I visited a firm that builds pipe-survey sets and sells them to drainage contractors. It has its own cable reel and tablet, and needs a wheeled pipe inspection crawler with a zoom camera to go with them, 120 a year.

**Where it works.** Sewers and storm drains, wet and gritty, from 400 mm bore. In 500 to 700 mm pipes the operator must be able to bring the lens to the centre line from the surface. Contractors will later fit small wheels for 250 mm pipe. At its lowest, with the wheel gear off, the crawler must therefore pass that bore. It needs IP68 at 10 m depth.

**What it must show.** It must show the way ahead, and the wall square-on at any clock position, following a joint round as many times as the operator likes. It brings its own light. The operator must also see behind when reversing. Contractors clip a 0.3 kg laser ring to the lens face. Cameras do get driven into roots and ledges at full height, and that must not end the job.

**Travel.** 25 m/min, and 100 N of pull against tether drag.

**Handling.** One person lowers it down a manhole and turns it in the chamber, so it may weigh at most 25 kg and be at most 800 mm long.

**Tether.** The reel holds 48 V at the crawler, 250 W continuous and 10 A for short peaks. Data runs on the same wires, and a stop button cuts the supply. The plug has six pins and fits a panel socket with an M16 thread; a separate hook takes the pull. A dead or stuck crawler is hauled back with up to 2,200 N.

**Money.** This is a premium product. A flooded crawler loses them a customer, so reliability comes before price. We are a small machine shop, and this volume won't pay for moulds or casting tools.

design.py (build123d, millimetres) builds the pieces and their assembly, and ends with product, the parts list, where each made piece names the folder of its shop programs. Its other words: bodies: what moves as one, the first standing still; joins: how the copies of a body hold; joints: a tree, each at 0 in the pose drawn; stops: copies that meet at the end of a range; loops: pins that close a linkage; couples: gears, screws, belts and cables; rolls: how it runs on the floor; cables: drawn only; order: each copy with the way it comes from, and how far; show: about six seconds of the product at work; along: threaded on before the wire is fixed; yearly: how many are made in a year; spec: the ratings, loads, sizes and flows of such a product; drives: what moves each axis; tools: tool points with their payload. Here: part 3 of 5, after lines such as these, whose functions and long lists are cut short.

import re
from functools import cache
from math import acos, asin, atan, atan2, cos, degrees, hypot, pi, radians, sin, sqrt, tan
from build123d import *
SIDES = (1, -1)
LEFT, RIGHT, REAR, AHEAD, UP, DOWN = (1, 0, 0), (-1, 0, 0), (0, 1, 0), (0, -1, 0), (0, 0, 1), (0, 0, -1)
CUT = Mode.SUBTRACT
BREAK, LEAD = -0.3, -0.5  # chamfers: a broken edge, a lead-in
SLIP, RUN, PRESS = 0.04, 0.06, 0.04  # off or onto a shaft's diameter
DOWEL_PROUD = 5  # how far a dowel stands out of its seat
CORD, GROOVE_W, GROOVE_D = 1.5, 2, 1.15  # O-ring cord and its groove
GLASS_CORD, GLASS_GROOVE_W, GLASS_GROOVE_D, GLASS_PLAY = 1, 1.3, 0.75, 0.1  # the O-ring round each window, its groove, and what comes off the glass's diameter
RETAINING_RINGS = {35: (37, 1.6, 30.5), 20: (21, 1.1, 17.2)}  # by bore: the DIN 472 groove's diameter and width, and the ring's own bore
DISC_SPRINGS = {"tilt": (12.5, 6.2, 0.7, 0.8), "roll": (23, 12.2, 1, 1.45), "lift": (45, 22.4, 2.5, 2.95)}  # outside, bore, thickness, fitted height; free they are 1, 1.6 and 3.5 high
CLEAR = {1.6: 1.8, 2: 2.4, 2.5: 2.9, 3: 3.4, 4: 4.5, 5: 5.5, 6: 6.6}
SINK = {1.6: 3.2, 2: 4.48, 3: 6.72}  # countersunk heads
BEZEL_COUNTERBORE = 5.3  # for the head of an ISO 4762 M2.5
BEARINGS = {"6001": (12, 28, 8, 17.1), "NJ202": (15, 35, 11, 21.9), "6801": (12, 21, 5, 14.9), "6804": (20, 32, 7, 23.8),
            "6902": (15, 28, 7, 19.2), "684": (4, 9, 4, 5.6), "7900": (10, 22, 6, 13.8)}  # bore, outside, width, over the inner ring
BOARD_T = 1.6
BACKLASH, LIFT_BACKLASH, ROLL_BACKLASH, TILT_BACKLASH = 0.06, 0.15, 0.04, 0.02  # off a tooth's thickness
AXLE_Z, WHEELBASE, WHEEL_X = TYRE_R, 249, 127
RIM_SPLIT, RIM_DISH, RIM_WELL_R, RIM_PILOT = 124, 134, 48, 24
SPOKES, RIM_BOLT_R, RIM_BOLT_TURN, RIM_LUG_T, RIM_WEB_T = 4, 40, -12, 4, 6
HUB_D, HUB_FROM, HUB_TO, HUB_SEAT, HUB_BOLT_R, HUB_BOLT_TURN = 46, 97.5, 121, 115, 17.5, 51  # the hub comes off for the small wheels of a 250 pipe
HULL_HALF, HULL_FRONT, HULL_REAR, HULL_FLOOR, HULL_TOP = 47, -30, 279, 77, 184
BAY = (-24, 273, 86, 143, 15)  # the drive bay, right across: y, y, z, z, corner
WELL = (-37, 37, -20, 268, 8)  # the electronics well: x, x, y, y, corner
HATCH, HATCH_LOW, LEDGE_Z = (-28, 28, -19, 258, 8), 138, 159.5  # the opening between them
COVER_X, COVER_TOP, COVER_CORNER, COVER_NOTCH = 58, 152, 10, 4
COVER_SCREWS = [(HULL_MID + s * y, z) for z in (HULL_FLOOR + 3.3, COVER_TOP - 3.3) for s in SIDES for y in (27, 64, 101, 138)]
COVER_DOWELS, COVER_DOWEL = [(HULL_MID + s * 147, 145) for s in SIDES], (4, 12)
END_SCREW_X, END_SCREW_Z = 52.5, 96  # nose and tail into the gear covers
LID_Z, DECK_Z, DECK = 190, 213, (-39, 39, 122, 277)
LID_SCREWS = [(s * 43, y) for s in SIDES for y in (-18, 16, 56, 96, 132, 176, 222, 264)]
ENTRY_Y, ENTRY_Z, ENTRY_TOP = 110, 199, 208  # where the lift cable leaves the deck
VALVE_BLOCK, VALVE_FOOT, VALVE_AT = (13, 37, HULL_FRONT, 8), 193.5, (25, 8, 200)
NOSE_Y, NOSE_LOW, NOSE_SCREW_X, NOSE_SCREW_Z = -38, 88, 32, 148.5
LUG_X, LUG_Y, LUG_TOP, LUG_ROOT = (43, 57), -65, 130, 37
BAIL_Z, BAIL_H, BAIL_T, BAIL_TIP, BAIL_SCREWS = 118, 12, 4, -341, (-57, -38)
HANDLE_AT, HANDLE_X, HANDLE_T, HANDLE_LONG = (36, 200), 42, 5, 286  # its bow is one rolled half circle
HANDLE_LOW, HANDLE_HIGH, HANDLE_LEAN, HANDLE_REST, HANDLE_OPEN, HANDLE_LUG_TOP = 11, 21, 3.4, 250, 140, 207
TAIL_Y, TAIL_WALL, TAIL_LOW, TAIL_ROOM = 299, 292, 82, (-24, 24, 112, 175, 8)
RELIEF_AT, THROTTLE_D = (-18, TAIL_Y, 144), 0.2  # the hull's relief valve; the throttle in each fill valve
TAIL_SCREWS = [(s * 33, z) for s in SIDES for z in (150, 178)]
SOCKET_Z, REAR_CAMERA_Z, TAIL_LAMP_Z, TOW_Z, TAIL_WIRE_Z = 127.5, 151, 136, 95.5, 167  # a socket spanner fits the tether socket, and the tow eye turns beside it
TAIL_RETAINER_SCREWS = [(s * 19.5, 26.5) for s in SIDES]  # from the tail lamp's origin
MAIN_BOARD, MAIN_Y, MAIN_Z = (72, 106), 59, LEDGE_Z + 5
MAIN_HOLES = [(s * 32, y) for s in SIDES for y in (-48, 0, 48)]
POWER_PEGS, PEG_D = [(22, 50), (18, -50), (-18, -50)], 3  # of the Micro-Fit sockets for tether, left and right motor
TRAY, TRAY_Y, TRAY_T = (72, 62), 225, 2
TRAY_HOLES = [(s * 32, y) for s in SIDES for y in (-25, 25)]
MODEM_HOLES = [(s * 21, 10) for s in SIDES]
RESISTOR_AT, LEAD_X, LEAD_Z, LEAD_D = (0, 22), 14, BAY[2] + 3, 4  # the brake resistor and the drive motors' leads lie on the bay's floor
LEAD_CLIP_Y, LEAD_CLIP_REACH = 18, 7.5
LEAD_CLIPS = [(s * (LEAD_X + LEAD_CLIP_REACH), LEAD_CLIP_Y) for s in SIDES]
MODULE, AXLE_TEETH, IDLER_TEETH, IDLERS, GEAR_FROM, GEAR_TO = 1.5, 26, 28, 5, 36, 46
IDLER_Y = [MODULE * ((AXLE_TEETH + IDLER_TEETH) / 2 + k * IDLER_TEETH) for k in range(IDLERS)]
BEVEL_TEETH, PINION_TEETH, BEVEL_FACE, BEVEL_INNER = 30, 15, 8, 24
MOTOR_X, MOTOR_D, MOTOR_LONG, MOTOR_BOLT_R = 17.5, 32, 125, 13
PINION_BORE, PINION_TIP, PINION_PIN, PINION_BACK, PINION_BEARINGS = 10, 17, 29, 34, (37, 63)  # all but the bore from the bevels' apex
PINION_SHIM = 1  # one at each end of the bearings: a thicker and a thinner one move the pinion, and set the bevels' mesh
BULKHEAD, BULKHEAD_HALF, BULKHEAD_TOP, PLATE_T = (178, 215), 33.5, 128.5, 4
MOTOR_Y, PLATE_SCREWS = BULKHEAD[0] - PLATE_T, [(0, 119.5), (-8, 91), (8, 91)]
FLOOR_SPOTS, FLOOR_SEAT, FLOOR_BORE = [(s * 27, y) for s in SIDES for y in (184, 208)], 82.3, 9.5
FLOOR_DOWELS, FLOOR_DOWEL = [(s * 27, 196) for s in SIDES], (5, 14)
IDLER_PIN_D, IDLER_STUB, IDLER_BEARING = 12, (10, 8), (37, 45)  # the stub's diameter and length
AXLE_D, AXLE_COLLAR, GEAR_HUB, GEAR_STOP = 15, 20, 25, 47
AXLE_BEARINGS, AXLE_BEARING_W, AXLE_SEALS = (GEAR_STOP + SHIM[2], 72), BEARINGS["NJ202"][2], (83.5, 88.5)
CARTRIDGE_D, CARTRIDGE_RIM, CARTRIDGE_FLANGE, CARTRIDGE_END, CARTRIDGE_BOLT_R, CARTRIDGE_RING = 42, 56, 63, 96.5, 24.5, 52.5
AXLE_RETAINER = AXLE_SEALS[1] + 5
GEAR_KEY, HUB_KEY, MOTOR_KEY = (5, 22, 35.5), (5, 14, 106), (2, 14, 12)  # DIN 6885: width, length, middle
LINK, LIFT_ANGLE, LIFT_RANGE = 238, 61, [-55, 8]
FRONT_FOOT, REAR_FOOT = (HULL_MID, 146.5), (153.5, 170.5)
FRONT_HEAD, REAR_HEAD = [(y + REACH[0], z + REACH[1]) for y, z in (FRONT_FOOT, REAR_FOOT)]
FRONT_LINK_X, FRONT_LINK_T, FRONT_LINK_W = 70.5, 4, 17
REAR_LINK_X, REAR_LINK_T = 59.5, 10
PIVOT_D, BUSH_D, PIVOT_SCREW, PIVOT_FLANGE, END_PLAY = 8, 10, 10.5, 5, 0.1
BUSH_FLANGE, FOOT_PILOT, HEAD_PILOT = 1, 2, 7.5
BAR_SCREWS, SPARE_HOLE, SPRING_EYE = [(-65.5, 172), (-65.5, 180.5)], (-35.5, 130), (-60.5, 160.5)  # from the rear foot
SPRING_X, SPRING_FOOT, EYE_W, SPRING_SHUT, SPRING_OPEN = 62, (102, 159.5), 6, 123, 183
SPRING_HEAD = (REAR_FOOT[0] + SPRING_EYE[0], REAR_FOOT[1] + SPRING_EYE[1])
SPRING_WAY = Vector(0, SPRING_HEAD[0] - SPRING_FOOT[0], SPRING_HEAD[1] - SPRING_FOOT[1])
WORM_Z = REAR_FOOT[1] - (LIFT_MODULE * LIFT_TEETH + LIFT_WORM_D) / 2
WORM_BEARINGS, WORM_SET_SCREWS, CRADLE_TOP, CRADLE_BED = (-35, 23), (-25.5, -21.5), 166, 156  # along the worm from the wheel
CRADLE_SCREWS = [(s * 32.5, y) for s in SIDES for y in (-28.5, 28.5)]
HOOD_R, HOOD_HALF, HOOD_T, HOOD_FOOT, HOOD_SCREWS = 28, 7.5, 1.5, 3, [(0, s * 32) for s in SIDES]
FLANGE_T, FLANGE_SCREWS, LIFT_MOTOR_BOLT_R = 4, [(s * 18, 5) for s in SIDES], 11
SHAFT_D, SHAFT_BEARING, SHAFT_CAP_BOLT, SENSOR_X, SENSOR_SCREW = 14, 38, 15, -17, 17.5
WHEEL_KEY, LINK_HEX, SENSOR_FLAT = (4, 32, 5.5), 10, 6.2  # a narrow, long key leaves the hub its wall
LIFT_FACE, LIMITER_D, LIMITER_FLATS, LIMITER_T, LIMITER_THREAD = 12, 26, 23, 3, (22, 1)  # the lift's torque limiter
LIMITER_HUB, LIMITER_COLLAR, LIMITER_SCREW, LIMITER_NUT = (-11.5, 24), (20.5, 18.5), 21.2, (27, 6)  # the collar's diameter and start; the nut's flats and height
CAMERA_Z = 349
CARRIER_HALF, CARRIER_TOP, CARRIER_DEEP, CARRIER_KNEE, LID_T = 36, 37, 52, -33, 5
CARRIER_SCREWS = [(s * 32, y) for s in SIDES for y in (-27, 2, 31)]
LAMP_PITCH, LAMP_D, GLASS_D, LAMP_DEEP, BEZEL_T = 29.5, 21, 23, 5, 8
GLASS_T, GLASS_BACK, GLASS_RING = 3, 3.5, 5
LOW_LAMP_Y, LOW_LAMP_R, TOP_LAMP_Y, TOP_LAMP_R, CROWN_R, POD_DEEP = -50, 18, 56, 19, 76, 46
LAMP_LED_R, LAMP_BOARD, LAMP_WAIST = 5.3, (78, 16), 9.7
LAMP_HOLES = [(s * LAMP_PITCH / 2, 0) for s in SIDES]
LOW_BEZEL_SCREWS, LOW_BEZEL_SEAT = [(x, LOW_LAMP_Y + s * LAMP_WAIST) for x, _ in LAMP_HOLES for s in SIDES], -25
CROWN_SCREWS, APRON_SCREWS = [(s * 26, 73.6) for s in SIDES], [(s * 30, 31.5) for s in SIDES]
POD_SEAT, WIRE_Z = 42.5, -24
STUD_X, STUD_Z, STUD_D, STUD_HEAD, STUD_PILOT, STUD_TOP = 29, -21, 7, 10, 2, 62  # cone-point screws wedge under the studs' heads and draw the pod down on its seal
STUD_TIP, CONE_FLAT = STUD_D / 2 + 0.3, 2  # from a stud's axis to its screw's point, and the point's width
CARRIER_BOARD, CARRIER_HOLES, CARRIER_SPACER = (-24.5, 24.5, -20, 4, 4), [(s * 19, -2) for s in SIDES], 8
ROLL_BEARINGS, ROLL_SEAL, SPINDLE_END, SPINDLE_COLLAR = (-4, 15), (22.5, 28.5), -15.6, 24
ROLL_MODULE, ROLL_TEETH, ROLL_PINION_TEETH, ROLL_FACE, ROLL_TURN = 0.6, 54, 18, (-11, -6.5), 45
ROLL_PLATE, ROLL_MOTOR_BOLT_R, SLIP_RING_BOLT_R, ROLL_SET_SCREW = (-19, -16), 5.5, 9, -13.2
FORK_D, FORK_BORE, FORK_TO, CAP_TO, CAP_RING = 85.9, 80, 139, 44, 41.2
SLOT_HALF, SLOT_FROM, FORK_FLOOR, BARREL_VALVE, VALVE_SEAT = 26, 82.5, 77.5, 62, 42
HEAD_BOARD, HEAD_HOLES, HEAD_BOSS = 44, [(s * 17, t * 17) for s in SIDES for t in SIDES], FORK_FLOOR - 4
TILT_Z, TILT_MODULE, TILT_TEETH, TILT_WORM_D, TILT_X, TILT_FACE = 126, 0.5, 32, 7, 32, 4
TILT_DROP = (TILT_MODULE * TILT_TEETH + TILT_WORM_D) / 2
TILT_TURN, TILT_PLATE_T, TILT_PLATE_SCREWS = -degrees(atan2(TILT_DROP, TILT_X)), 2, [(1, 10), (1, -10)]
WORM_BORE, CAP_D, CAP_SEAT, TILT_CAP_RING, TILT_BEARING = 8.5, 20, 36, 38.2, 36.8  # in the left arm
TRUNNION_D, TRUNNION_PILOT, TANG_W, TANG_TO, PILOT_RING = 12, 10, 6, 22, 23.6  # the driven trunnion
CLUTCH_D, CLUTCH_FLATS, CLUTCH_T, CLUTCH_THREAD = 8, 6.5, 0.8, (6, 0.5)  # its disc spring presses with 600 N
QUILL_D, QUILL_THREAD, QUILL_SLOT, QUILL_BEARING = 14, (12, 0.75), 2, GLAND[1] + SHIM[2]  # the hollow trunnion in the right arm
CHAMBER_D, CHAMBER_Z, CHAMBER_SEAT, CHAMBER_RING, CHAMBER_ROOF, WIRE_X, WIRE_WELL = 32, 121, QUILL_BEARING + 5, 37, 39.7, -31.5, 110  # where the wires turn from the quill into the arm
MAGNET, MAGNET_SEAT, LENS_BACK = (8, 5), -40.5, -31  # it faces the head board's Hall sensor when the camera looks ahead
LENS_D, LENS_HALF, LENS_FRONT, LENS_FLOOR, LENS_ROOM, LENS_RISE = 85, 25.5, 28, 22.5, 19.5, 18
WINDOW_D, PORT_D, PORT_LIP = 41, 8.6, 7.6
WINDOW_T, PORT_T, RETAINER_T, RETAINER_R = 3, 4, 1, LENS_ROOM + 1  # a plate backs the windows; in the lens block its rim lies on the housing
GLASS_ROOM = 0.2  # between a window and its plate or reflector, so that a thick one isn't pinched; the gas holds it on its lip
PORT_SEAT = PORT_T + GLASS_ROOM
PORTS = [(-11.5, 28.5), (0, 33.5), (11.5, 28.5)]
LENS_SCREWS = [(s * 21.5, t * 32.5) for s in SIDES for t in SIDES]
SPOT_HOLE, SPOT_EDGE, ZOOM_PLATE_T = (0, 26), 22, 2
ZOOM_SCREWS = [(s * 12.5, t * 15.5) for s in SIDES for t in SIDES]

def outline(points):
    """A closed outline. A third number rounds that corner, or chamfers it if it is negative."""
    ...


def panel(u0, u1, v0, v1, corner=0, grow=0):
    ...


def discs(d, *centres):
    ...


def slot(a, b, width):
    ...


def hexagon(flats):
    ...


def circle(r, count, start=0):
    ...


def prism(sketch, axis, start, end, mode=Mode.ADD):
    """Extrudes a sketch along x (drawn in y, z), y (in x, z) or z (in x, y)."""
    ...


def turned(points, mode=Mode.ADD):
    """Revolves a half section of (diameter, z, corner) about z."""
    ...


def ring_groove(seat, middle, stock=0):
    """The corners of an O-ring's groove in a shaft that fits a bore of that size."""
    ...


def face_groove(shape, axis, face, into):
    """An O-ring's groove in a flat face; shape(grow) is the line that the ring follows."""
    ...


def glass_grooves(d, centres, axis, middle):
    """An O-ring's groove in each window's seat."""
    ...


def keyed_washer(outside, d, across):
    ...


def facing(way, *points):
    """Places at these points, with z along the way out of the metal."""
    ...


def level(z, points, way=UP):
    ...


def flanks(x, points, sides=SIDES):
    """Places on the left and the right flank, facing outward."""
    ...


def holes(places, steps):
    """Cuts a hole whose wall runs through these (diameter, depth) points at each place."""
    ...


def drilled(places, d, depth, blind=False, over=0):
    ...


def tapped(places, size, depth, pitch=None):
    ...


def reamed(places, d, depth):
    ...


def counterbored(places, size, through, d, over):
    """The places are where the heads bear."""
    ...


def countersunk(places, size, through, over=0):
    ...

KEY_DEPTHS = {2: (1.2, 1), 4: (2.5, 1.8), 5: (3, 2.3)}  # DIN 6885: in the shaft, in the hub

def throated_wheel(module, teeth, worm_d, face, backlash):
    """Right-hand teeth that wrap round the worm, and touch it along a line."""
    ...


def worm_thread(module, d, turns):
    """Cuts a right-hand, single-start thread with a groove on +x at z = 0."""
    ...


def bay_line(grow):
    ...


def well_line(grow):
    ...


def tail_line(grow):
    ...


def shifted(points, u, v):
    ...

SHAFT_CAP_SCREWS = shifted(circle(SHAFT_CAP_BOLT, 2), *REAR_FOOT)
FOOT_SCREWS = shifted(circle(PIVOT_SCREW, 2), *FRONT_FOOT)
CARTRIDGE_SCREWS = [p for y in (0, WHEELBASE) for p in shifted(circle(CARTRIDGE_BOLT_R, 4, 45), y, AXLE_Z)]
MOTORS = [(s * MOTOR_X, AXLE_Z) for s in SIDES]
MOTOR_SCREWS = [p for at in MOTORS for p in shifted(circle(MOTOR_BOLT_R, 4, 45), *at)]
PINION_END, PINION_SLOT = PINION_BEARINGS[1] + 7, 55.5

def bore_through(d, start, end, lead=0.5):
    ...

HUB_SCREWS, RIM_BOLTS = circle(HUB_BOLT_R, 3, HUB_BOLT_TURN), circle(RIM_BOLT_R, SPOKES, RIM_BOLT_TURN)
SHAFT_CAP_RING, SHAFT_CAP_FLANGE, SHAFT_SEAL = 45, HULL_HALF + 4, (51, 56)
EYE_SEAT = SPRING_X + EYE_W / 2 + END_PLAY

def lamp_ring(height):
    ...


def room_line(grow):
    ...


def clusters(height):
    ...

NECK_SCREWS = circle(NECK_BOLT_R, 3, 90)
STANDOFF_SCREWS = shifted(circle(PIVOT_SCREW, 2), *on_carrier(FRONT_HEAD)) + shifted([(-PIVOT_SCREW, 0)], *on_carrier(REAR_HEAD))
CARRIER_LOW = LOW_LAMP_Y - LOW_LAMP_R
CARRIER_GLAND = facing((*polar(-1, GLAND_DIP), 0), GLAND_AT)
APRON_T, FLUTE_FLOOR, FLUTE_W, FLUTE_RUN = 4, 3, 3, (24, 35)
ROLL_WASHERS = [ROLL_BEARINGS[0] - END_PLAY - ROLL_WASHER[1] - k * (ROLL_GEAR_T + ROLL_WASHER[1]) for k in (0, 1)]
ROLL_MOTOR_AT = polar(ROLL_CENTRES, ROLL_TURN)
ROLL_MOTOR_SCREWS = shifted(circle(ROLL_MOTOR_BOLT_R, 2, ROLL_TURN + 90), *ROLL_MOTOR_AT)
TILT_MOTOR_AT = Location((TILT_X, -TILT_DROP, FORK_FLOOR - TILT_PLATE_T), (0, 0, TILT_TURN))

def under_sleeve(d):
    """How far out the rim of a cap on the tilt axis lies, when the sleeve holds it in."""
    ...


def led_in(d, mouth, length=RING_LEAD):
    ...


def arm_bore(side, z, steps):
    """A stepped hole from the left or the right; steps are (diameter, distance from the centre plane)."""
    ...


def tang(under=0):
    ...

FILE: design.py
@cache
def make_chamber_cap():
    """Its crown follows the sleeve; with that off and both valves back in, gas fed slowly through the fill valve lifts it out."""
    crown, hollow = 22, CHAMBER_D - 5
    with BuildPart() as cap:
        turned([(hollow, CHAMBER_SEAT, BREAK), (CHAMBER_D - SLIP, CHAMBER_SEAT, BREAK), *ring_groove(CHAMBER_D, CHAMBER_RING), (CHAMBER_D - SLIP, under_sleeve(CHAMBER_D)),
                (crown, under_sleeve(crown)), (0, under_sleeve(crown)), (0, CHAMBER_ROOF), (hollow, CHAMBER_ROOF, -1)])
    return cap.part


@cache
def make_tilt_wheel():
    """It drives the trunnion by friction, and slips at 1 N m when the camera is knocked."""
    with BuildPart() as wheel:
        throated_wheel(TILT_MODULE, TILT_TEETH, TILT_WORM_D, TILT_FACE, TILT_BACKLASH)
        prism(discs(12.8), "z", 0, TILT_FACE / 2, CUT)
        bore_through(CLUTCH_D, -TILT_FACE / 2, 0, 0.3)
    return wheel.part


def clutch_washer_outline():
    return keyed_washer(DISC_SPRINGS["tilt"][0], CLUTCH_D, CLUTCH_FLATS)


@cache
def make_clutch_washer():
    with BuildPart() as washer:
        prism(clutch_washer_outline(), "z", 0, CLUTCH_T)
    return washer.part


TILT_THREAD, TILT_THRUST, TILT_SET_SCREW = 4.5, 7, -44  # half the thread's length; the front shoulder; from the wheel
TILT_JOURNAL = (4 - SLIP, TILT_THRUST, TILT_THRUST + 3.5)


@cache
def make_tilt_worm(thread=True, stock=0):
    journal, _, end = TILT_JOURNAL
    rear, crest = FORK_FLOOR + END_PLAY - TILT_Z, TILT_WORM_D + 2 * TILT_MODULE
    with BuildPart() as worm:
        turned([(0, rear), (7, rear, BREAK), (7, -8.5), (5.5, -8.5), (5.5, -TILT_THREAD), (crest, -TILT_THREAD), (crest, TILT_THREAD), (5.5, TILT_THREAD),
                (5.5, TILT_THRUST), (journal + stock, TILT_THRUST), (journal + stock, end, BREAK - stock / 2), (0, end)])
        if thread:
            worm_thread(TILT_MODULE, TILT_WORM_D, 4)
        reamed(level(rear, [(0, 0)], DOWN), 3, 8.5)
        drilled(facing(LEFT, (3.5, 0, TILT_SET_SCREW)), 2, 3.5)  # M2
    return worm.part


@cache
def make_arm_plug():
    start = TILT_Z + TILT_THRUST + END_PLAY
    with BuildPart() as plug:
        turned([(0, start), (WORM_BORE + PRESS, start, LEAD), (WORM_BORE + PRESS, FORK_TO), (0, FORK_TO)])
        drilled(level(start, [(0, 0)], DOWN), 4, 4)
    return plug.part


def tilt_plate_outline():
    return outline([(-5, -13, 2), (3.2, -13, 2), (5.1, -5, 5), (5.1, 5, 5), (3.2, 13, 2), (-5, 13, 2)])


N20_SCREWS = circle(4.5, 2, 90)


@cache
def make_tilt_plate():
    with BuildPart() as plate:
        prism(tilt_plate_outline(), "z", 0, TILT_PLATE_T)
        drilled(level(TILT_PLATE_T, [(0, 0)]), 4.1, TILT_PLATE_T)
        drilled(level(TILT_PLATE_T, TILT_PLATE_SCREWS), CLEAR[2], TILT_PLATE_T)
        countersunk(level(TILT_PLATE_T, N20_SCREWS), 1.6, TILT_PLATE_T)
    return plate.part


def lens_outline():
    return discs(LENS_D) & panel(-LENS_HALF, LENS_HALF, -50, 50)


def lens_line(radius):
    return slot((0, -LENS_RISE), (0, LENS_RISE), 2 * radius)


def lens_ring(grow):
    return lens_line(LENS_ROOM + 2.5 + grow)

@cache
def make_lens_housing():
    """Its origin lies on the tilt axis."""
    with BuildPart() as housing:
        prism(lens_outline(), "z", -LENS_D / 2, LENS_FRONT)
        prism(slot((0, 0), (0, 60), LENS_D + 0.2), "x", -LENS_HALF, LENS_HALF, Mode.INTERSECT)
        prism(lens_line(LENS_ROOM), "z", LENS_FLOOR, LENS_FRONT, CUT)
        prism(panel(-LENS_ROOM, LENS_ROOM, -23.5, 23.5, 6.2), "z", LENS_BACK, LENS_FLOOR, CUT)
        drilled(level(LENS_BACK, [(0, 0)]), MAGNET[0] + 0.1, LENS_BACK - MAGNET_SEAT)
        face_groove(lens_ring, "z", LENS_FRONT, -1)
        arm_bore(1, 0, [*led_in(TRUNNION_PILOT, LENS_HALF, 0.7), (TRUNNION_PILOT, TANG_TO - END_PLAY)])
        prism(Rot(0, 0, 90) * tang(), "x", LENS_ROOM, TANG_TO, CUT)
        arm_bore(-1, 0, [(QUILL_THREAD[0], LENS_HALF), (QUILL_THREAD[0], LENS_ROOM)])  # M12 x 0.75
        tapped(level(LENS_FRONT, LENS_SCREWS), 2.5, 6.6)
        tapped(level(LENS_FLOOR, circle(SPOT_HOLE[1], 2, 90)), 2, 5.1)
    return housing.part


LENS_FACE, LENS_PORTS = LENS_FRONT + BEZEL_T, PORTS + [(-x, -y) for x, y in PORTS]
WINDOW_BACK = LENS_FRONT + RETAINER_T
WINDOW_RING, PORT_RING = WINDOW_BACK + WINDOW_T / 2, WINDOW_BACK + PORT_T / 2


@cache
def make_lens_bezel(grooved=True):
    deep = BEZEL_T - RETAINER_T
    lip = deep - GLASS_ROOM - WINDOW_T
    with BuildPart() as bezel:
        prism(lens_outline(), "z", LENS_FRONT, LENS_FACE)
        chamfer(bezel.faces().sort_by(Axis.Z)[-1].edges(), 0.6)
        prism(lens_line(RETAINER_R + 0.2), "z", LENS_FRONT, WINDOW_BACK, CUT)
        holes(level(LENS_FACE, [(0, 0)]), [(46, 0), (39, 3.5), (39, lip), (WINDOW_D, lip), (WINDOW_D, BEZEL_T)])
        holes(level(WINDOW_BACK, LENS_PORTS, DOWN), [(PORT_D, 0), (PORT_D, PORT_SEAT), (PORT_LIP, PORT_SEAT), (PORT_LIP, deep - 0.6), (PORT_LIP + 1.2, deep)])
        counterbored(level(LENS_FACE - 3.8, LENS_SCREWS), 2.5, 4.2, BEZEL_COUNTERBORE, 3.8)
        if grooved:
            glass_grooves(WINDOW_D, [(0, 0)], "z", WINDOW_RING)
            glass_grooves(PORT_D, LENS_PORTS, "z", PORT_RING)
    return bezel.part


def window_retainer_outline():
    return lens_line(RETAINER_R) - discs(36) - discs(7, *LENS_PORTS)


@cache
def make_window_retainer():
    with BuildPart() as plate:
        prism(window_retainer_outline(), "z", 0, RETAINER_T)
    return plate.part


def zoom_plate_outline():
    wire_ways = [slot((s * 6.5, s * 23), (s * 10.5, s * 23), 5) for s in SIDES]
    return lens_line(LENS_ROOM - 0.5) - discs(32.4) - wire_ways


@cache
def make_zoom_plate():
    with BuildPart() as plate:
        prism(zoom_plate_outline(), "z", 0, ZOOM_PLATE_T)
        drilled(level(ZOOM_PLATE_T, circle(SPOT_HOLE[1], 2, 90)), CLEAR[2], ZOOM_PLATE_T)
        countersunk(level(ZOOM_PLATE_T, ZOOM_SCREWS), 2, ZOOM_PLATE_T)
    return plate.part


# Circuit boards

def board(shape):
    with BuildPart() as laminate:
        prism(shape, "z", 0, BOARD_T)
    return laminate.part


@cache
def make_main_board():
    width, length = MAIN_BOARD
    return board(panel(-width / 2, width / 2, -length / 2, length / 2, 2) - discs(3.2, *MAIN_HOLES) - discs(PEG_D, *POWER_PEGS))


@cache
def make_carrier_board():
    return board(panel(*CARRIER_BOARD) - slot((0, 0), (0, 10), 16) - discs(3.2, *CARRIER_HOLES))


@cache
def make_head_board():
    return board(panel(-HEAD_BOARD / 2, HEAD_BOARD / 2, -HEAD_BOARD / 2, HEAD_BOARD / 2, 3) - discs(3.2, *HEAD_HOLES))


@cache
def make_lamp_board():
    length, width = LAMP_BOARD
    return board(slot(((width - length) / 2, 0), ((length - width) / 2, 0), width) - discs(2.2, *LAMP_HOLES))


@cache
def make_spot_board():
    return board((lens_line(LENS_ROOM - 0.5) & panel(-20, 20, SPOT_EDGE, 40)) - discs(2.2, SPOT_HOLE))


# Bought pieces

CAP_HEADS = {2: (3.8, 1.5), 2.5: (4.5, 2), 3: (5.5, 2.5), 4: (7, 3), 5: (8.5, 4), 6: (10, 5)}  # head, key
BUTTON_HEADS = {3: (5.7, 1.65, 2), 4: (7.6, 2.2, 2.5), 5: (9.5, 2.75, 3), 6: (10.5, 3.3, 4)}  # head, height, key


@cache
def make_screw(standard):
    kind, d, length = re.match(r"ISO ?(\d+) M([\d.]+)x([\d.]+)", standard).groups()
    d, length = float(d), float(length)
    tip = [(0, -length), (d, -length, -0.12 * d)]
    with BuildPart() as screw:
        if kind == "4762":
            (head, key), top = CAP_HEADS[d], d
            turned([*tip, (d, 0), (head, 0), (head, top, -0.09 * d), (0, top)])
        elif kind == "7380":
            head, top, key = BUTTON_HEADS[d]
            turned([*tip, (d, 0), (head, 0), (head, 0.15 * top), (0.8 * head, 0.65 * top), (0.45 * head, top), (0, top)])
        elif kind == "7045":
            top, key = 0.8 * d, 0.6 * d
            turned([*tip, (d, 0), (2 * d, 0), (2 * d, top, -0.35 * d), (0, top)])
        elif kind == "4026":
            top, key = 0, d / 2
            turned([*tip, (d, 0), (0, 0)])
        elif kind == "4027":
            top, key = 0, d / 2
            turned([(0, -length), (d, -length, (CONE_FLAT - d) / 2), (d, 0, LEAD), (0, 0)])
        else:
            top, key = 0, 0.62 * d
            turned([*tip, (d, (d - SINK[d]) / 2), (SINK[d], 0), (0, 0)])
        prism(hexagon(key), "z", top - 0.4 * d, top, CUT)
    return screw.part


@cache
def make_ring(bore, outside, width):
    """A washer, spacer, sleeve or spring pin."""
    with BuildPart() as ring:
        turned([(bore, 0), (outside, 0), (outside, width), (bore, width)])
    return ring.part


@cache
def make_disc(d, height):
    """A magnet or rotor."""
    with BuildPart() as disc:
        prism(discs(d), "z", 0, height)
    return disc.part


@cache
def make_glass(seat, height):
    """A window or lens; its ground edge leads it through the O-ring."""
    with BuildPart() as glass:
        turned([(0, 0), (seat - GLASS_PLAY, 0), (seat - GLASS_PLAY, height, -0.2), (0, height)])
    return glass.part


@cache
def make_retaining_ring(bore):
    """Its gap closes as it goes down the bore."""
    groove, width, inside = RETAINING_RINGS[bore]
    gap = pi * (groove - bore) + 1
    with BuildPart() as ring:
        prism(discs(groove) - discs(inside) - panel(0, groove, -gap / 2, gap / 2), "z", 0, width - END_PLAY)
    return ring.part


@cache
def make_lip_seal(bore, outside, width):
    with BuildPart() as seal:
        turned([(outside, 0, BREAK), (outside, width), (bore + 1.5, width), (bore - 0.2, 1.2), (bore + 1.6, 0.4), (bore + 3.5, width - 1.2), (outside - 2.4, width - 1.2), (outside - 2.4, 0)])
    return seal.part


@cache
def make_inner_ring(size):
    bore, _, width, over = BEARINGS[size]
    with BuildPart() as ring:
        turned([(bore, 0, BREAK), (over, 0), (over, width), (bore, width, BREAK)])
    return ring.part


@cache
def make_outer_ring(size):
    _, outside, width, over = BEARINGS[size]
    with BuildPart() as ring:
        turned([(over + 0.4, 0), (outside, 0, BREAK), (outside, width, BREAK), (over + 0.4, width)])
    return ring.part


@cache
def make_o_ring(bore, cord=CORD):
    with BuildPart() as ring:
        Torus((bore + cord) / 2, cord / 2)
    return ring.part


def cord_ring(line):
    """An O-ring laid along a groove that isn't round."""
    path = line.faces()[0].outer_wire()
    with BuildPart() as ring:
        sweep(Plane(origin=path @ 0, z_dir=path % 0) * discs(CORD), path)
    return ring.part


@cache
def make_cover_seal():
    return cord_ring(bay_line(0))


@cache
def make_top_seal():
    return cord_ring(well_line(0))


@cache
def make_tail_seal():
    return cord_ring(tail_line(0))


@cache
def make_carrier_seal():
    return cord_ring(room_line(0))


@cache
def make_lamp_seal():
    return cord_ring(lamp_ring(0)(0))


@cache
def make_lens_seal():
    return cord_ring(lens_ring(0))


@cache
def make_key(key, square_end=False):
    width, length, _ = key
    with BuildPart() as piece:
        prism(slot((0, (width - length) / 2), (0, (length - width) / 2), width), "x", 0, width)
        if square_end:
            prism(panel(-width / 2, width / 2, -length / 2, 0), "x", 0, width)
    return piece.part


@cache
def make_dowel(d, length):
    with BuildPart() as dowel:
        turned([(0, 0), (d, 0, -d / 10), (d, length, -d / 10), (0, length)])
    return dowel.part


@cache
def make_lock_nut():
    with BuildPart() as nut:
        prism(hexagon(10), "z", 0, 5.2)
        turned([(6, 5.2), (9.4, 5.2), (8, 7), (6, 7)])
        prism(discs(6), "z", 0, 7, CUT)
    return nut.part


@cache
def make_nut(d, flats, height):
    with BuildPart() as nut:
        prism(hexagon(flats) - discs(d), "z", 0, height)
    return nut.part


@cache
def make_disc_spring(outside, bore, thickness, height):
    with BuildPart() as spring:
        turned([(outside, 0), (outside, thickness), (bore, height), (bore, height - thickness)])
    return spring.part


@cache
def make_link_bush(length):
    with BuildPart() as bush:
        turned([(PIVOT_D, 0), (15, 0), (15, BUSH_FLANGE), (BUSH_D, BUSH_FLANGE), (BUSH_D, length, BREAK), (PIVOT_D, length)])
    return bush.part


def gearmotor(d, length, gearbox, pilot, shaft, screws, size):
    """A round gearmotor's case, behind z = 0: gearbox, motor, encoder."""
    with BuildPart() as case:
        turned([(0, -length), (d - 4, -length, LEAD), (d - 4, 0.1 * d - length * 0.94), (d - 1, 0.1 * d - length * 0.94), (d - 1, -gearbox), (d, -gearbox), (d, 0, BREAK),
                (pilot, 0), (pilot, 1.5), (shaft + 0.1, 1.5), (shaft + 0.1, -4), (0, -4)])
        drilled(level(0, screws), size, 2.2 * size)
    return case.part


def motor_shaft(d, length, flat, start=3):
    with BuildPart() as shaft:
        turned([(0, -3.9), (d, -3.9), (d, length, BREAK), (0, length)])
        prism(panel(d / 2 - flat, d, -d, d), "z", start, length, CUT)
    return shaft.part


@cache
def make_drive_motor():
    return gearmotor(MOTOR_D, MOTOR_LONG, 45, 16 - SLIP, 8, circle(MOTOR_BOLT_R, 4, 45), 3)


@cache
def make_drive_shaft():
    with BuildPart() as shaft:
        turned([(0, -3.9), (8, -3.9), (8, 21, BREAK), (0, 21)])
        with Locations((4 - KEY_DEPTHS[2][0], 0, MOTOR_KEY[2])):
            add(make_key(MOTOR_KEY))
    return shaft.part


@cache
def make_lift_motor():
    return gearmotor(28, 78, 34, 14 - SLIP, 6, circle(LIFT_MOTOR_BOLT_R, 4, 45), 3)


@cache
def make_lift_motor_shaft():
    return motor_shaft(6, 19, 0.5, 5)


@cache
def make_roll_motor():
    return gearmotor(16, 35, 14, 5 - 0.1, 3, circle(ROLL_MOTOR_BOLT_R, 2, 90), 2)


@cache
def make_roll_motor_shaft():
    return motor_shaft(3, 12, 0.5)


@cache
def make_tilt_motor():
    with BuildPart() as case:
        prism(panel(-5, 5, -6, 6), "z", -9, 0)
        prism(discs(12) & panel(-5, 5, -6, 6), "z", -24, -9)
        prism(discs(9), "z", -30, -24)
        prism(discs(4), "z", 0, 0.7)
        drilled(level(0.7, [(0, 0)]), 3.15, 4.7)
        drilled(level(0, N20_SCREWS), 1.6, 3)
    return case.part


@cache
def make_tilt_motor_shaft():
    return motor_shaft(3, 10, 0.5, 2)


def spring_eye(way):
    prism(discs(14), "x", -EYE_W / 2, EYE_W / 2)
    prism(discs(5), "z", way * 5, way * 15)
    prism(discs(9) & panel(-EYE_W / 2, EYE_W / 2, -5, 5), "z", way * 5, way * 12)
    prism(discs(PIVOT_D), "x", -EYE_W / 2, EYE_W / 2, CUT)


PISTON = (74, 78)  # from the rod's eye
SPRING_CRIMP = -95  # from the tube's eye


@cache
def make_spring_rod():
    with BuildPart() as rod:
        turned([(0, 9), (6, 9), (6, PISTON[0]), (12.9, PISTON[0]), (12.9, PISTON[1]), (0, PISTON[1])])
        spring_eye(1)
    return rod.part


@cache
def make_spring_tube():
    low, high = PISTON[0] - SPRING_OPEN, PISTON[1] - SPRING_SHUT
    crimp = [(15, SPRING_CRIMP + 1.2), (14.4, SPRING_CRIMP, 2), (15, SPRING_CRIMP - 1.2)]
    with BuildPart() as tube:
        turned([(0, -14), (15, -14, 2), *crimp, (15, -112, 1.5), (6.1, -112), (6.1, low), (13, low), (13, high), (0, high)])
        spring_eye(-1)
    return tube.part


@cache
def make_angle_sensor():
    foot = CRADLE_BED - REAR_FOOT[1]
    with BuildPart() as case:
        prism(discs(26) + panel(-10, 10, foot, 0) + panel(-21, 21, foot, foot + 3), "z", -4, 4)
        prism(discs(18.2), "z", -4, 4, CUT)
        drilled(facing(REAR, *[(s * SENSOR_SCREW, foot + 3, 0) for s in SIDES]), CLEAR[3], 3)
    return case.part


@cache
def make_angle_sensor_rotor():
    with BuildPart() as rotor:
        prism(discs(18) - (discs(SHAFT_D) & panel(-SHAFT_D, SENSOR_FLAT + 0.02, -SHAFT_D, SHAFT_D)), "z", -4, 4)
    return rotor.part


@cache
def make_slip_ring():
    with BuildPart() as case:
        turned([(0, -22), (12.5, -22), (12.5, -2), (24, -2), (24, 0), (6.1, 0), (6.1, -18), (0, -18)])
        drilled(level(0, circle(SLIP_RING_BOLT_R, 2, 90)), CLEAR[2.5], 2)
    return case.part


@cache
def make_slip_ring_rotor():
    return make_disc(5.9, 30)


@cache
def make_zoom_block():
    with BuildPart() as block:
        prism(panel(-16, 16, -19, 19, 2), "z", -50, 0)
        turned([(0, 0), (32, 0), (32, 6, LEAD), (27, 6), (24, 4), (16, 4), (10, 5), (0, 5.4)])
        drilled(level(0, ZOOM_SCREWS), 2, 5)
    return block.part


@cache
def make_reflector():
    with BuildPart() as reflector:
        turned([(0, -5.2), (LAMP_D, -5.2), (LAMP_D, -GLASS_BACK), (GLASS_D - GLASS_PLAY, -GLASS_BACK), (GLASS_D - GLASS_PLAY, 0), (0, 0)])
        holes(level(0, circle(LAMP_LED_R, 3, 90)), [(9, 0), (7.6, 2.5), (3.6, 5.2)])
    return reflector.part


@cache
def make_gland():
    with BuildPart() as gland:
        turned([(7, -8), (12, -8), (12, 5.5), (16.7, 5.5), (16.7, 16), (12, 22), (7, 22)])
        prism(hexagon(15) - discs(7), "z", 0, 3.5)
    return gland.part


@cache
def make_valve(d, height, throttle=True):
    with BuildPart() as valve:
        turned([(3, -7), (8, -7, LEAD), (8, 0), (d - 3, 0), (d - 3, height - 4.5), (d, height - 4.5), (d, height, -1), (0, height), (0, 0), (3, 0)])
        prism(hexagon(d), "z", 0.01, height / 2 - 1)
        if throttle:
            prism(discs(4) - discs(THROTTLE_D), "z", -7, -5)
    return valve.part


@cache
def make_socket():
    with BuildPart() as socket:
        turned([(0, -11), (16, -11, LEAD), (16, 0), (20, 0), (20, 16, LEAD), (15, 16), (15, 7), (0, 7)])
        prism(hexagon(22), "z", 0, 4)
        prism(discs(1.5, (0, 0), *circle(4.2, 5)), "z", 7, 13)
    return socket.part


@cache
def make_rear_camera():
    with BuildPart() as camera:
        turned([(0, -16), (12, -16, LEAD), (12, 0), (15, 0), (15, 3, -1), (9, 3), (8, 2), (0, 2)])
    return camera.part


@cache
def make_tow_eye():
    with BuildPart() as eye:
        turned([(0, -17), (10, -17, -1), (10, 0), (25, 0), (25, 4), (15, 8), (0, 8)])
        with Locations((0, 0, 22.5)):
            Torus(17.5, 5, rotation=(90, 0, 0))
    return eye.part


@cache
def make_modem():
    with BuildPart() as modem:
        prism(panel(-25, 25, -16, 16, 2) - discs(3.2, *shifted(MODEM_HOLES, 0, -MODEM_HOLES[0][1])), "z", 0, 3)
        prism(panel(-17, 17, -15, 15, 1), "z", 3, 13)
    return modem.part


@cache
def make_brake_resistor():
    """A TO-247 case, about its screw hole."""
    with BuildPart() as case:
        prism(panel(-8, 8, -15.5, 5.5) - discs(3.6), "z", 0, 5)
    return case.part


@cache
def make_lead_clip():
    """A P-clip, about its screw hole."""
    eye = (-LEAD_CLIP_REACH, LEAD_Z - BAY[2])
    with BuildPart() as clip:
        prism(discs(2 * eye[1], eye) + panel(eye[0], 4, 0, 2) - discs(LEAD_D, eye), "y", -4, 4)
        drilled(level(2, [(0, 0)]), CLEAR[3], 2)
    return clip.part


@cache
def make_desiccant():
    with BuildPart() as pack:
        prism(panel(-25, 25, -9, 9, 3), "z", 0, 5)
    return pack.part


# Where each copy stands

def frame(origin, z, x):
    return Location(Plane(origin=origin, x_dir=x, z_dir=z))


def across(side, y, z):
    """On a cross shaft: z points outward from the centre plane, x rearward."""
    return frame((0, y, z), (side, 0, 0), REAR)


def out(places, *distances):
    return [at * Pos(0, 0, d) for at in places for d in distances]


def each(places, inner):
    return [a * b for a in places for b in inner]


def inward(z):
    return level(z, [(0, 0)], DOWN)


def keyed(key, d):
    return Pos(d / 2 - KEY_DEPTHS[key[0]][0], 0, key[2])


def both(spot):
    return [across(s, *spot) for s in SIDES]


HERE = Location()
AXLES = [across(s, y, AXLE_Z) for s in SIDES for y in (0, WHEELBASE)]
WHEELS = [at * Rot(0, 0, 120 * (k % 2)) for k, at in enumerate(AXLES)]
IDLER_AT = [across(s, y, AXLE_Z) * Rot(0, 0, 180 / IDLER_TEETH * (1 - k % 2)) for s in SIDES for k, y in enumerate(IDLER_Y)]
PINION_WAYS = [(-s * cos(radians(4 * 360 / PINION_TEETH)), 0, sin(radians(4 * 360 / PINION_TEETH))) for s in SIDES]
PINIONS = [frame((s * MOTOR_X, WHEELBASE, AXLE_Z), AHEAD, way) for s, way in zip(SIDES, PINION_WAYS)]
SHAFT, WORM = across(1, *REAR_FOOT), frame((0, REAR_FOOT[0], WORM_Z), REAR, UP)
FLANGE = frame((0, REAR_FOOT[0] + WORM_BEARINGS[0] - FLANGE_T, WORM_Z), REAR, RIGHT)
FRONT_JOINTS = [across(s, *spot) for s in SIDES for spot in (FRONT_FOOT, FRONT_HEAD)]
FRONT_END, REAR_END = FRONT_LINK_X + FRONT_LINK_T + END_PLAY, REAR_LINK_X + REAR_LINK_T + END_PLAY
REAR_FACE = REAR_LINK_X + REAR_LINK_T
FRONT_STANDOFFS, REAR_STANDOFFS = [[frame((s * CARRIER_HALF, *spot), (s, 0, 0), DOWN) for s in SIDES] for spot in (FRONT_HEAD, REAR_HEAD)]
HEAD = frame((0, 0, CAMERA_Z), AHEAD, LEFT)
LENS, HEAD_BOARD_AT = HEAD * Pos(0, 0, TILT_Z), HEAD * Pos(0, 0, HEAD_BOSS) * Rot(180, 0, 0)
TRUNNION, QUILL, CHAMBER = [[across(s, -z, CAMERA_Z)] for s, z in ((1, TILT_Z), (-1, TILT_Z), (-1, CHAMBER_Z))]
STUDS = each([HEAD], facing(REAR, *[(s * STUD_X, 0, STUD_Z) for s in SIDES]))
LAMPS = [HEAD * Pos(0, y) for y in (TOP_LAMP_Y, LOW_LAMP_Y)]
ROLL, ROLL_MOTOR = HEAD * Rot(0, 0, ROLL_TURN), HEAD * Pos(*ROLL_MOTOR_AT) * Rot(0, 0, ROLL_TURN)
JUNCTION = HEAD * Pos(0, 0, ROLL_PLATE[0] - CARRIER_SPACER) * Rot(0, 180, 0)
ROLL_PINION = ROLL_MOTOR * Rot(0, 0, 180 / ROLL_PINION_TEETH)
TILT_MOTOR, TILT_WORM = HEAD * TILT_MOTOR_AT, LENS * Pos(TILT_X, -TILT_DROP) * Rot(0, 0, 90)
SPOTS = [LENS * Rot(0, 0, a) * Pos(0, 0, LENS_FLOOR + ZOOM_PLATE_T) for a in (0, 180)]
TAIL_SPOT = frame((0, TAIL_WALL - 3 - BOARD_T, TAIL_LAMP_Z), REAR, RIGHT)
TAIL_GLASS = frame((0, TAIL_WALL, TAIL_LAMP_Z), REAR, RIGHT)
MODEM_Z, SEAL_MID = LEDGE_Z + TRAY_T, GROOVE_D / 2

AT = {
    "Hull": [HERE], "Top cover": [HERE], "Nose plate": [HERE], "Tail plate": [HERE], "Bulkhead": [HERE],
    "Gear cover": [HERE, Pos(0, WHEELBASE) * Rot(0, 0, 180)],
    "Gear cover seal": [frame((s * (HULL_HALF + SEAL_MID), 0, 0), LEFT, REAR) for s in SIDES],
    "Cover dowel": flanks(HULL_HALF + DOWEL_PROUD - COVER_DOWEL[1], COVER_DOWELS),
    "Gear cover screw": flanks(COVER_X - COVER_NOTCH, COVER_SCREWS),
    "Top seal": [Pos(0, 0, HULL_TOP - SEAL_MID)],
    "Top screw": level(LID_Z, LID_SCREWS[1:]),
    "Valve block screw": level(VALVE_FOOT, LID_SCREWS[:1]),
    "Hull valve": facing(REAR, VALVE_AT),
    "Cable gland": facing(AHEAD, (0, ENTRY_Y, ENTRY_Z)) + each([HEAD], CARRIER_GLAND),
    "Nose screw": facing(AHEAD, *[(s * NOSE_SCREW_X, NOSE_Y + 4, NOSE_SCREW_Z) for s in SIDES]),
    "Lug screw": facing(AHEAD, *[(s * END_SCREW_X, NOSE_Y + 2, END_SCREW_Z) for s in SIDES]),
    "Bail": [Pos(0, 0, BAIL_Z)],
    "Bail screw": flanks(LUG_X[1] + BAIL_T, [(y, BAIL_Z) for y in BAIL_SCREWS]),
    "Handle": [Pos(0, *HANDLE_AT) * Rot(-HANDLE_LEAN, 0, 0)],
    "Handle pin": flanks(HANDLE_X - 0.3, [HANDLE_AT]),
    "Handle screw": flanks(HANDLE_X + HANDLE_T + 1.8, [HANDLE_AT]),
    "Tail seal": [frame((0, HULL_REAR + SEAL_MID, 0), AHEAD, LEFT)],
    "Tail screw": facing(REAR, *[(x, TAIL_Y - 6, z) for x, z in TAIL_SCREWS]),
    "Tail ear screw": facing(REAR, *[(s * END_SCREW_X, HULL_REAR + 10, END_SCREW_Z) for s in SIDES]),
    "Tether socket": [frame((0, TAIL_Y, SOCKET_Z), REAR, LEFT)],
    "Tail liner": facing(REAR, (0, WELL[3], TAIL_WIRE_Z)),
    "Rear camera": facing(REAR, (0, TAIL_Y, REAR_CAMERA_Z)),
    "Tow eye": [frame((0, TAIL_Y, TOW_Z), REAR, LEFT)],
    "Tail spacer": each([TAIL_SPOT], level(BOARD_T, [SPOT_HOLE])),
    "Spot board": SPOTS + [TAIL_SPOT],
    "Spot screw": each(SPOTS, level(BOARD_T, [SPOT_HOLE])) + each([TAIL_SPOT], level(0, [SPOT_HOLE], DOWN)),
    "Port lens": each([LENS], level(WINDOW_BACK + GLASS_ROOM, LENS_PORTS)) + each([TAIL_GLASS], level(GLASS_ROOM, PORTS)),
    "Port ring": each([LENS], level(PORT_RING, LENS_PORTS)) + each([TAIL_GLASS], level(PORT_T / 2, PORTS)),
    "Tail retainer": out([TAIL_GLASS], -RETAINER_T), "Retainer screw": each([TAIL_GLASS], level(-RETAINER_T, TAIL_RETAINER_SCREWS, DOWN)),
    "Brake resistor": [Pos(*RESISTOR_AT, BAY[2])], "Resistor screw": level(BAY[2] + 5, [RESISTOR_AT]),
    "Lead clip": [frame((*at, BAY[2]), UP, (s, 0, 0)) for s, at in zip(SIDES, LEAD_CLIPS)], "Lead clip screw": level(BAY[2] + 2, LEAD_CLIPS),
    "Main spacer": level(LEDGE_Z, shifted(MAIN_HOLES, 0, MAIN_Y)),
    "Main board": [Pos(0, MAIN_Y, MAIN_Z)],
    "Main board screw": level(MAIN_Z + BOARD_T, shifted(MAIN_HOLES, 0, MAIN_Y)),
    "Tray": [Pos(0, TRAY_Y, LEDGE_Z)],
    "Tray screw": level(MODEM_Z, shifted(TRAY_HOLES, 0, TRAY_Y)),
    "Modem": [Pos(0, TRAY_Y + MODEM_HOLES[0][1], MODEM_Z)],
    "Modem screw": level(MODEM_Z + 3, shifted(MODEM_HOLES, 0, TRAY_Y)),
    "Modem nut": level(LEDGE_Z, shifted(MODEM_HOLES, 0, TRAY_Y), DOWN),
    "Desiccant": [Pos(0, TRAY_Y - 20, MODEM_Z)],

    "Floor dowel": level(HULL_FLOOR, FLOOR_DOWELS),
    "Floor seal": level(FLOOR_SEAT, FLOOR_SPOTS, DOWN),
    "Floor screw": level(FLOOR_SEAT - 1, FLOOR_SPOTS, DOWN),
    "Motor plate": [frame((0, MOTOR_Y, 0), REAR, RIGHT)],
    "Motor plate screw": facing(AHEAD, *[(x, MOTOR_Y, z) for x, z in PLATE_SCREWS]),
    "Drive motor": [frame((x, MOTOR_Y, z), REAR, LEFT) for x, z in MOTORS],
    "Drive motor shaft": [frame((x, MOTOR_Y, z), REAR, way) for (x, z), way in zip(MOTORS, PINION_WAYS)],
    "Drive motor screw": facing(REAR, *[(x, BULKHEAD[0], z) for x, z in MOTOR_SCREWS]),
    "Pinion shaft": PINIONS, "Bevel pinion": PINIONS,
    "Pinion bearing inner": out(PINIONS, *PINION_BEARINGS), "Pinion bearing outer": out(PINIONS, *PINION_BEARINGS),
    "Pinion shim": out(PINIONS, PINION_BEARINGS[0] - PINION_SHIM, PINION_END),
    "Pinion pin": each(PINIONS, facing(LEFT, (-9, 0, PINION_PIN))),
    "Bevel wheel": out(AXLES[1::2], MOTOR_X),
    "Axle spacer": AXLES[::2], "Axle": AXLES, "Axle gear": AXLES, "Cartridge": AXLES, "Bearing spacer": AXLES, "Hub": AXLES,
    "Cartridge ring": out(AXLES, CARTRIDGE_RING),

    "Cartridge screw": flanks(CARTRIDGE_FLANGE, CARTRIDGE_SCREWS),
    "Axle bearing inner": out(AXLES, *AXLE_BEARINGS), "Axle bearing outer": out(AXLES, *AXLE_BEARINGS),  # the inner rings' flanges face away from each other
    "Axle seal": each(AXLES, [Pos(0, 0, AXLE_SEALS[0]), *inward(AXLE_RETAINER)]),  # one lip toward the gas, one toward the water
    "Axle retaining ring": out(AXLES, AXLE_RETAINER),
    "Gear key": each(AXLES, [keyed(GEAR_KEY, AXLE_D)]),
    "Gear shim": out(AXLES, GEAR_STOP),
    "Gear washer": each(AXLES, inward(BEVEL_INNER)),
    "Gear screw": each(AXLES, inward(BEVEL_INNER - 2)),
    "Idler": IDLER_AT, "Idler pin": IDLER_AT, "Idler spacer": out(IDLER_AT, IDLER_BEARING[1]),
    "Idler bearing inner": out(IDLER_AT, IDLER_BEARING[0]), "Idler bearing outer": out(IDLER_AT, IDLER_BEARING[0]),
    "Hub key": each(AXLES, [keyed(HUB_KEY, AXLE_D)]),
    "Hub washer": out(AXLES, HUB_SEAT),
    "Hub screw": out(AXLES, HUB_SEAT + 2),
    "Inner rim": WHEELS, "Outer rim": WHEELS, "Tyre": out(WHEELS, WHEEL_X),
    "Rim bolt": each(WHEELS, level(RIM_SPLIT + RIM_LUG_T, RIM_BOLTS)),
    "Rim washer": each(WHEELS, level(RIM_SPLIT - RIM_WEB_T, RIM_BOLTS, DOWN)),
    "Rim nut": each(WHEELS, level(RIM_SPLIT - RIM_WEB_T - 1.6, RIM_BOLTS, DOWN)),
    "Wheel screw": each(WHEELS, level(RIM_DISH - 5, HUB_SCREWS)),

    "Cradle": [Pos(0, REAR_FOOT[0])], "Wheel hood": [Pos(0, REAR_FOOT[0])],
    "Hood screw": level(CRADLE_TOP + HOOD_FOOT, shifted(HOOD_SCREWS, 0, REAR_FOOT[0])),
    "Cradle screw": level(CRADLE_TOP, shifted(CRADLE_SCREWS, 0, REAR_FOOT[0])),
    "Lift worm": [WORM],
    "Worm bearing inner": out([WORM], *WORM_BEARINGS), "Worm bearing outer": out([WORM], *WORM_BEARINGS),
    "Worm set screw": each([WORM], facing(LEFT, *[(6.5, 0, z) for z in WORM_SET_SCREWS])),
    "Motor flange": [FLANGE], "Lift motor": [FLANGE],
    "Lift motor shaft": out([WORM], WORM_BEARINGS[0] - FLANGE_T),
    "Lift motor screw": each([FLANGE], level(FLANGE_T, circle(LIFT_MOTOR_BOLT_R, 4, 45))),
    "Flange screw": each([FLANGE], level(0, FLANGE_SCREWS, DOWN)),
    "Lift shaft": [SHAFT], "Lift wheel": [SHAFT], "Rear link left": [SHAFT], "Rear link right": [SHAFT], "Cross bar": [SHAFT],
    "Wheel key": [SHAFT * keyed(WHEEL_KEY, SHAFT_D)],
    "Limiter hub": [SHAFT], "Limiter washer": out([SHAFT], LIFT_FACE / 2), "Limiter spring": out([SHAFT], LIFT_FACE / 2 + LIMITER_T),
    "Limiter nut": out([SHAFT], LIFT_FACE / 2 + LIMITER_T + DISC_SPRINGS["lift"][3]),
    "Wheel set screw": each([SHAFT], facing(REAR, (0, (SHAFT_D - SLIP) / 2 + 4, LIMITER_SCREW))),
    "Angle sensor": out([SHAFT], SENSOR_X), "Angle sensor rotor": out([SHAFT], SENSOR_X),
    "Sensor screw": level(CRADLE_BED + 3, shifted(circle(SENSOR_SCREW, 2, 90), SENSOR_X, REAR_FOOT[0])),
    "Shaft bearing inner": out(both(REAR_FOOT), SHAFT_BEARING), "Shaft bearing outer": out(both(REAR_FOOT), SHAFT_BEARING),
    "Shaft cap": both(REAR_FOOT),
    "Shaft cap ring": out(both(REAR_FOOT), SHAFT_CAP_RING),
    "Shaft seal": out(both(REAR_FOOT), SHAFT_SEAL[0]), "Shaft retaining ring": out(both(REAR_FOOT), SHAFT_SEAL[1]),
    "Shaft cap screw": flanks(SHAFT_CAP_FLANGE, SHAFT_CAP_SCREWS),
    "Shaft washer": out(both(REAR_FOOT), REAR_FACE),
    "Shaft screw": out(both(REAR_FOOT), REAR_FACE + 1),
    "Cross bar screw": flanks(REAR_FACE, shifted(BAR_SCREWS, *REAR_FOOT)),
    "Clip screw": flanks(REAR_FACE, shifted([SPARE_HOLE], *REAR_FOOT)),
    "Rear bush": out(both(REAR_HEAD), REAR_LINK_X - BUSH_FLANGE),
    "Front bush": out(FRONT_JOINTS, FRONT_LINK_X - BUSH_FLANGE),
    "Front link": [across(1, *FRONT_FOOT) * Pos(0, 0, x) * Rot(0, 0, 180 - LIFT_ANGLE) for x in (FRONT_LINK_X, -FRONT_LINK_X - FRONT_LINK_T)],
    "Foot pivot": out(both(FRONT_FOOT), COVER_X),
    "Foot pivot screw": flanks(COVER_X + PIVOT_FLANGE, FOOT_SCREWS),
    "Front standoff": FRONT_STANDOFFS, "Rear standoff": REAR_STANDOFFS,
    "Standoff screw": each([HEAD], flanks(CARRIER_HALF + PIVOT_FLANGE, STANDOFF_SCREWS)),
    "Foot washer": out(both(FRONT_FOOT), FRONT_END), "Foot screw": out(both(FRONT_FOOT), FRONT_END + 1),
    "Pivot washer": out(both(FRONT_HEAD), FRONT_END) + out(both(REAR_HEAD), REAR_END),
    "Pivot screw": out(both(FRONT_HEAD), FRONT_END + 1) + out(both(REAR_HEAD), REAR_END + 1),
    "Gas spring rod": [frame((s * SPRING_X, *SPRING_FOOT), SPRING_WAY, LEFT) for s in SIDES],
    "Gas spring tube": [frame((s * SPRING_X, *SPRING_HEAD), SPRING_WAY, LEFT) for s in SIDES],
    "Spring post": both(SPRING_FOOT), "Spring pin": both(SPRING_HEAD),
    "Spring washer": out(both(SPRING_FOOT), EYE_SEAT),
    "Spring post screw": out(both(SPRING_FOOT), EYE_SEAT + 1),
    "Spring pin screw": out(both(SPRING_HEAD), REAR_FACE),

    "Carrier": [HEAD], "Carrier cover": [HEAD], "Lamp pod": [HEAD], "Upper bezel": [HEAD], "Lower bezel": [HEAD],
    "Carrier seal": out([HEAD], -CARRIER_DEEP - SEAL_MID),
    "Carrier screw": each([HEAD], level(-CARRIER_DEEP - LID_T, CARRIER_SCREWS, DOWN)),
    "Carrier plug": each([HEAD], facing(AHEAD, (0, CARRIER_LOW, WIRE_Z))),
    "Pod stud": STUDS, "Stud screw": out(STUDS, STUD_TOP),
    "Pod ring": each([HEAD], facing(REAR, (0, CARRIER_TOP - SEAL_MID, WIRE_Z))),
    "Pod screw": each([HEAD], flanks(STUD_X + STUD_TIP + 16, [(TOP_LAMP_Y, STUD_Z)])),
    "Lamp board": out(LAMPS, -LAMP_DEEP),
    "Lamp board screw": each(LAMPS, level(BOARD_T - LAMP_DEEP, LAMP_HOLES)),
    "Lamp seal": out(LAMPS, -SEAL_MID),
    "Lamp glass": [at * Pos(*p, GLASS_BACK + GLASS_ROOM) for at in LAMPS for p in clusters(0)],
    "Glass ring": [at * Pos(*p, GLASS_RING) for at in LAMPS for p in clusters(0)],
    "Reflector": [at * Pos(*p, GLASS_BACK) for at in LAMPS for p in clusters(0)],
    "Crown screw": each([HEAD], level(3, CROWN_SCREWS)),
    "Apron screw": each([HEAD], level(APRON_T, APRON_SCREWS)),
    "Bezel washer": each([HEAD], level(LOW_BEZEL_SEAT, LOW_BEZEL_SCREWS, DOWN)),
    "Bezel screw": each([HEAD], level(LOW_BEZEL_SEAT - 1, LOW_BEZEL_SCREWS, DOWN)),

    "Neck": [HEAD], "Roll plate": [HEAD], "Spindle": [ROLL], "Roll gear": [ROLL],
    "Neck ring": out([HEAD], -SEAL_MID),
    "Neck screw": each([HEAD], level(ROLL_PLATE[0], NECK_SCREWS, DOWN)),
    "Roll bearing inner": out([HEAD], *ROLL_BEARINGS), "Roll bearing outer": out([HEAD], *ROLL_BEARINGS),
    "Roll seal": out([HEAD], ROLL_SEAL[0]), "Roll retaining ring": out([HEAD], ROLL_SEAL[1]),
    "Roll washer": out([ROLL], *ROLL_WASHERS), "Roll spring": each([ROLL], inward(ROLL_WASHERS[1])),
    "Roll nut": each([ROLL], inward(ROLL_WASHERS[1] - DISC_SPRINGS["roll"][3])),
    "Roll pinion": [ROLL_PINION], "Roll set screw": each([ROLL_PINION], facing(LEFT, (4, 0, ROLL_SET_SCREW))),
    "Roll motor": out([ROLL_MOTOR], ROLL_PLATE[0]), "Roll motor shaft": out([ROLL_PINION], ROLL_PLATE[0]),
    "Roll motor screw": each([HEAD], level(ROLL_PLATE[1], ROLL_MOTOR_SCREWS)),
    "Slip ring": out([ROLL], ROLL_PLATE[0]), "Slip ring rotor": out([ROLL], ROLL_PLATE[0] - 17),
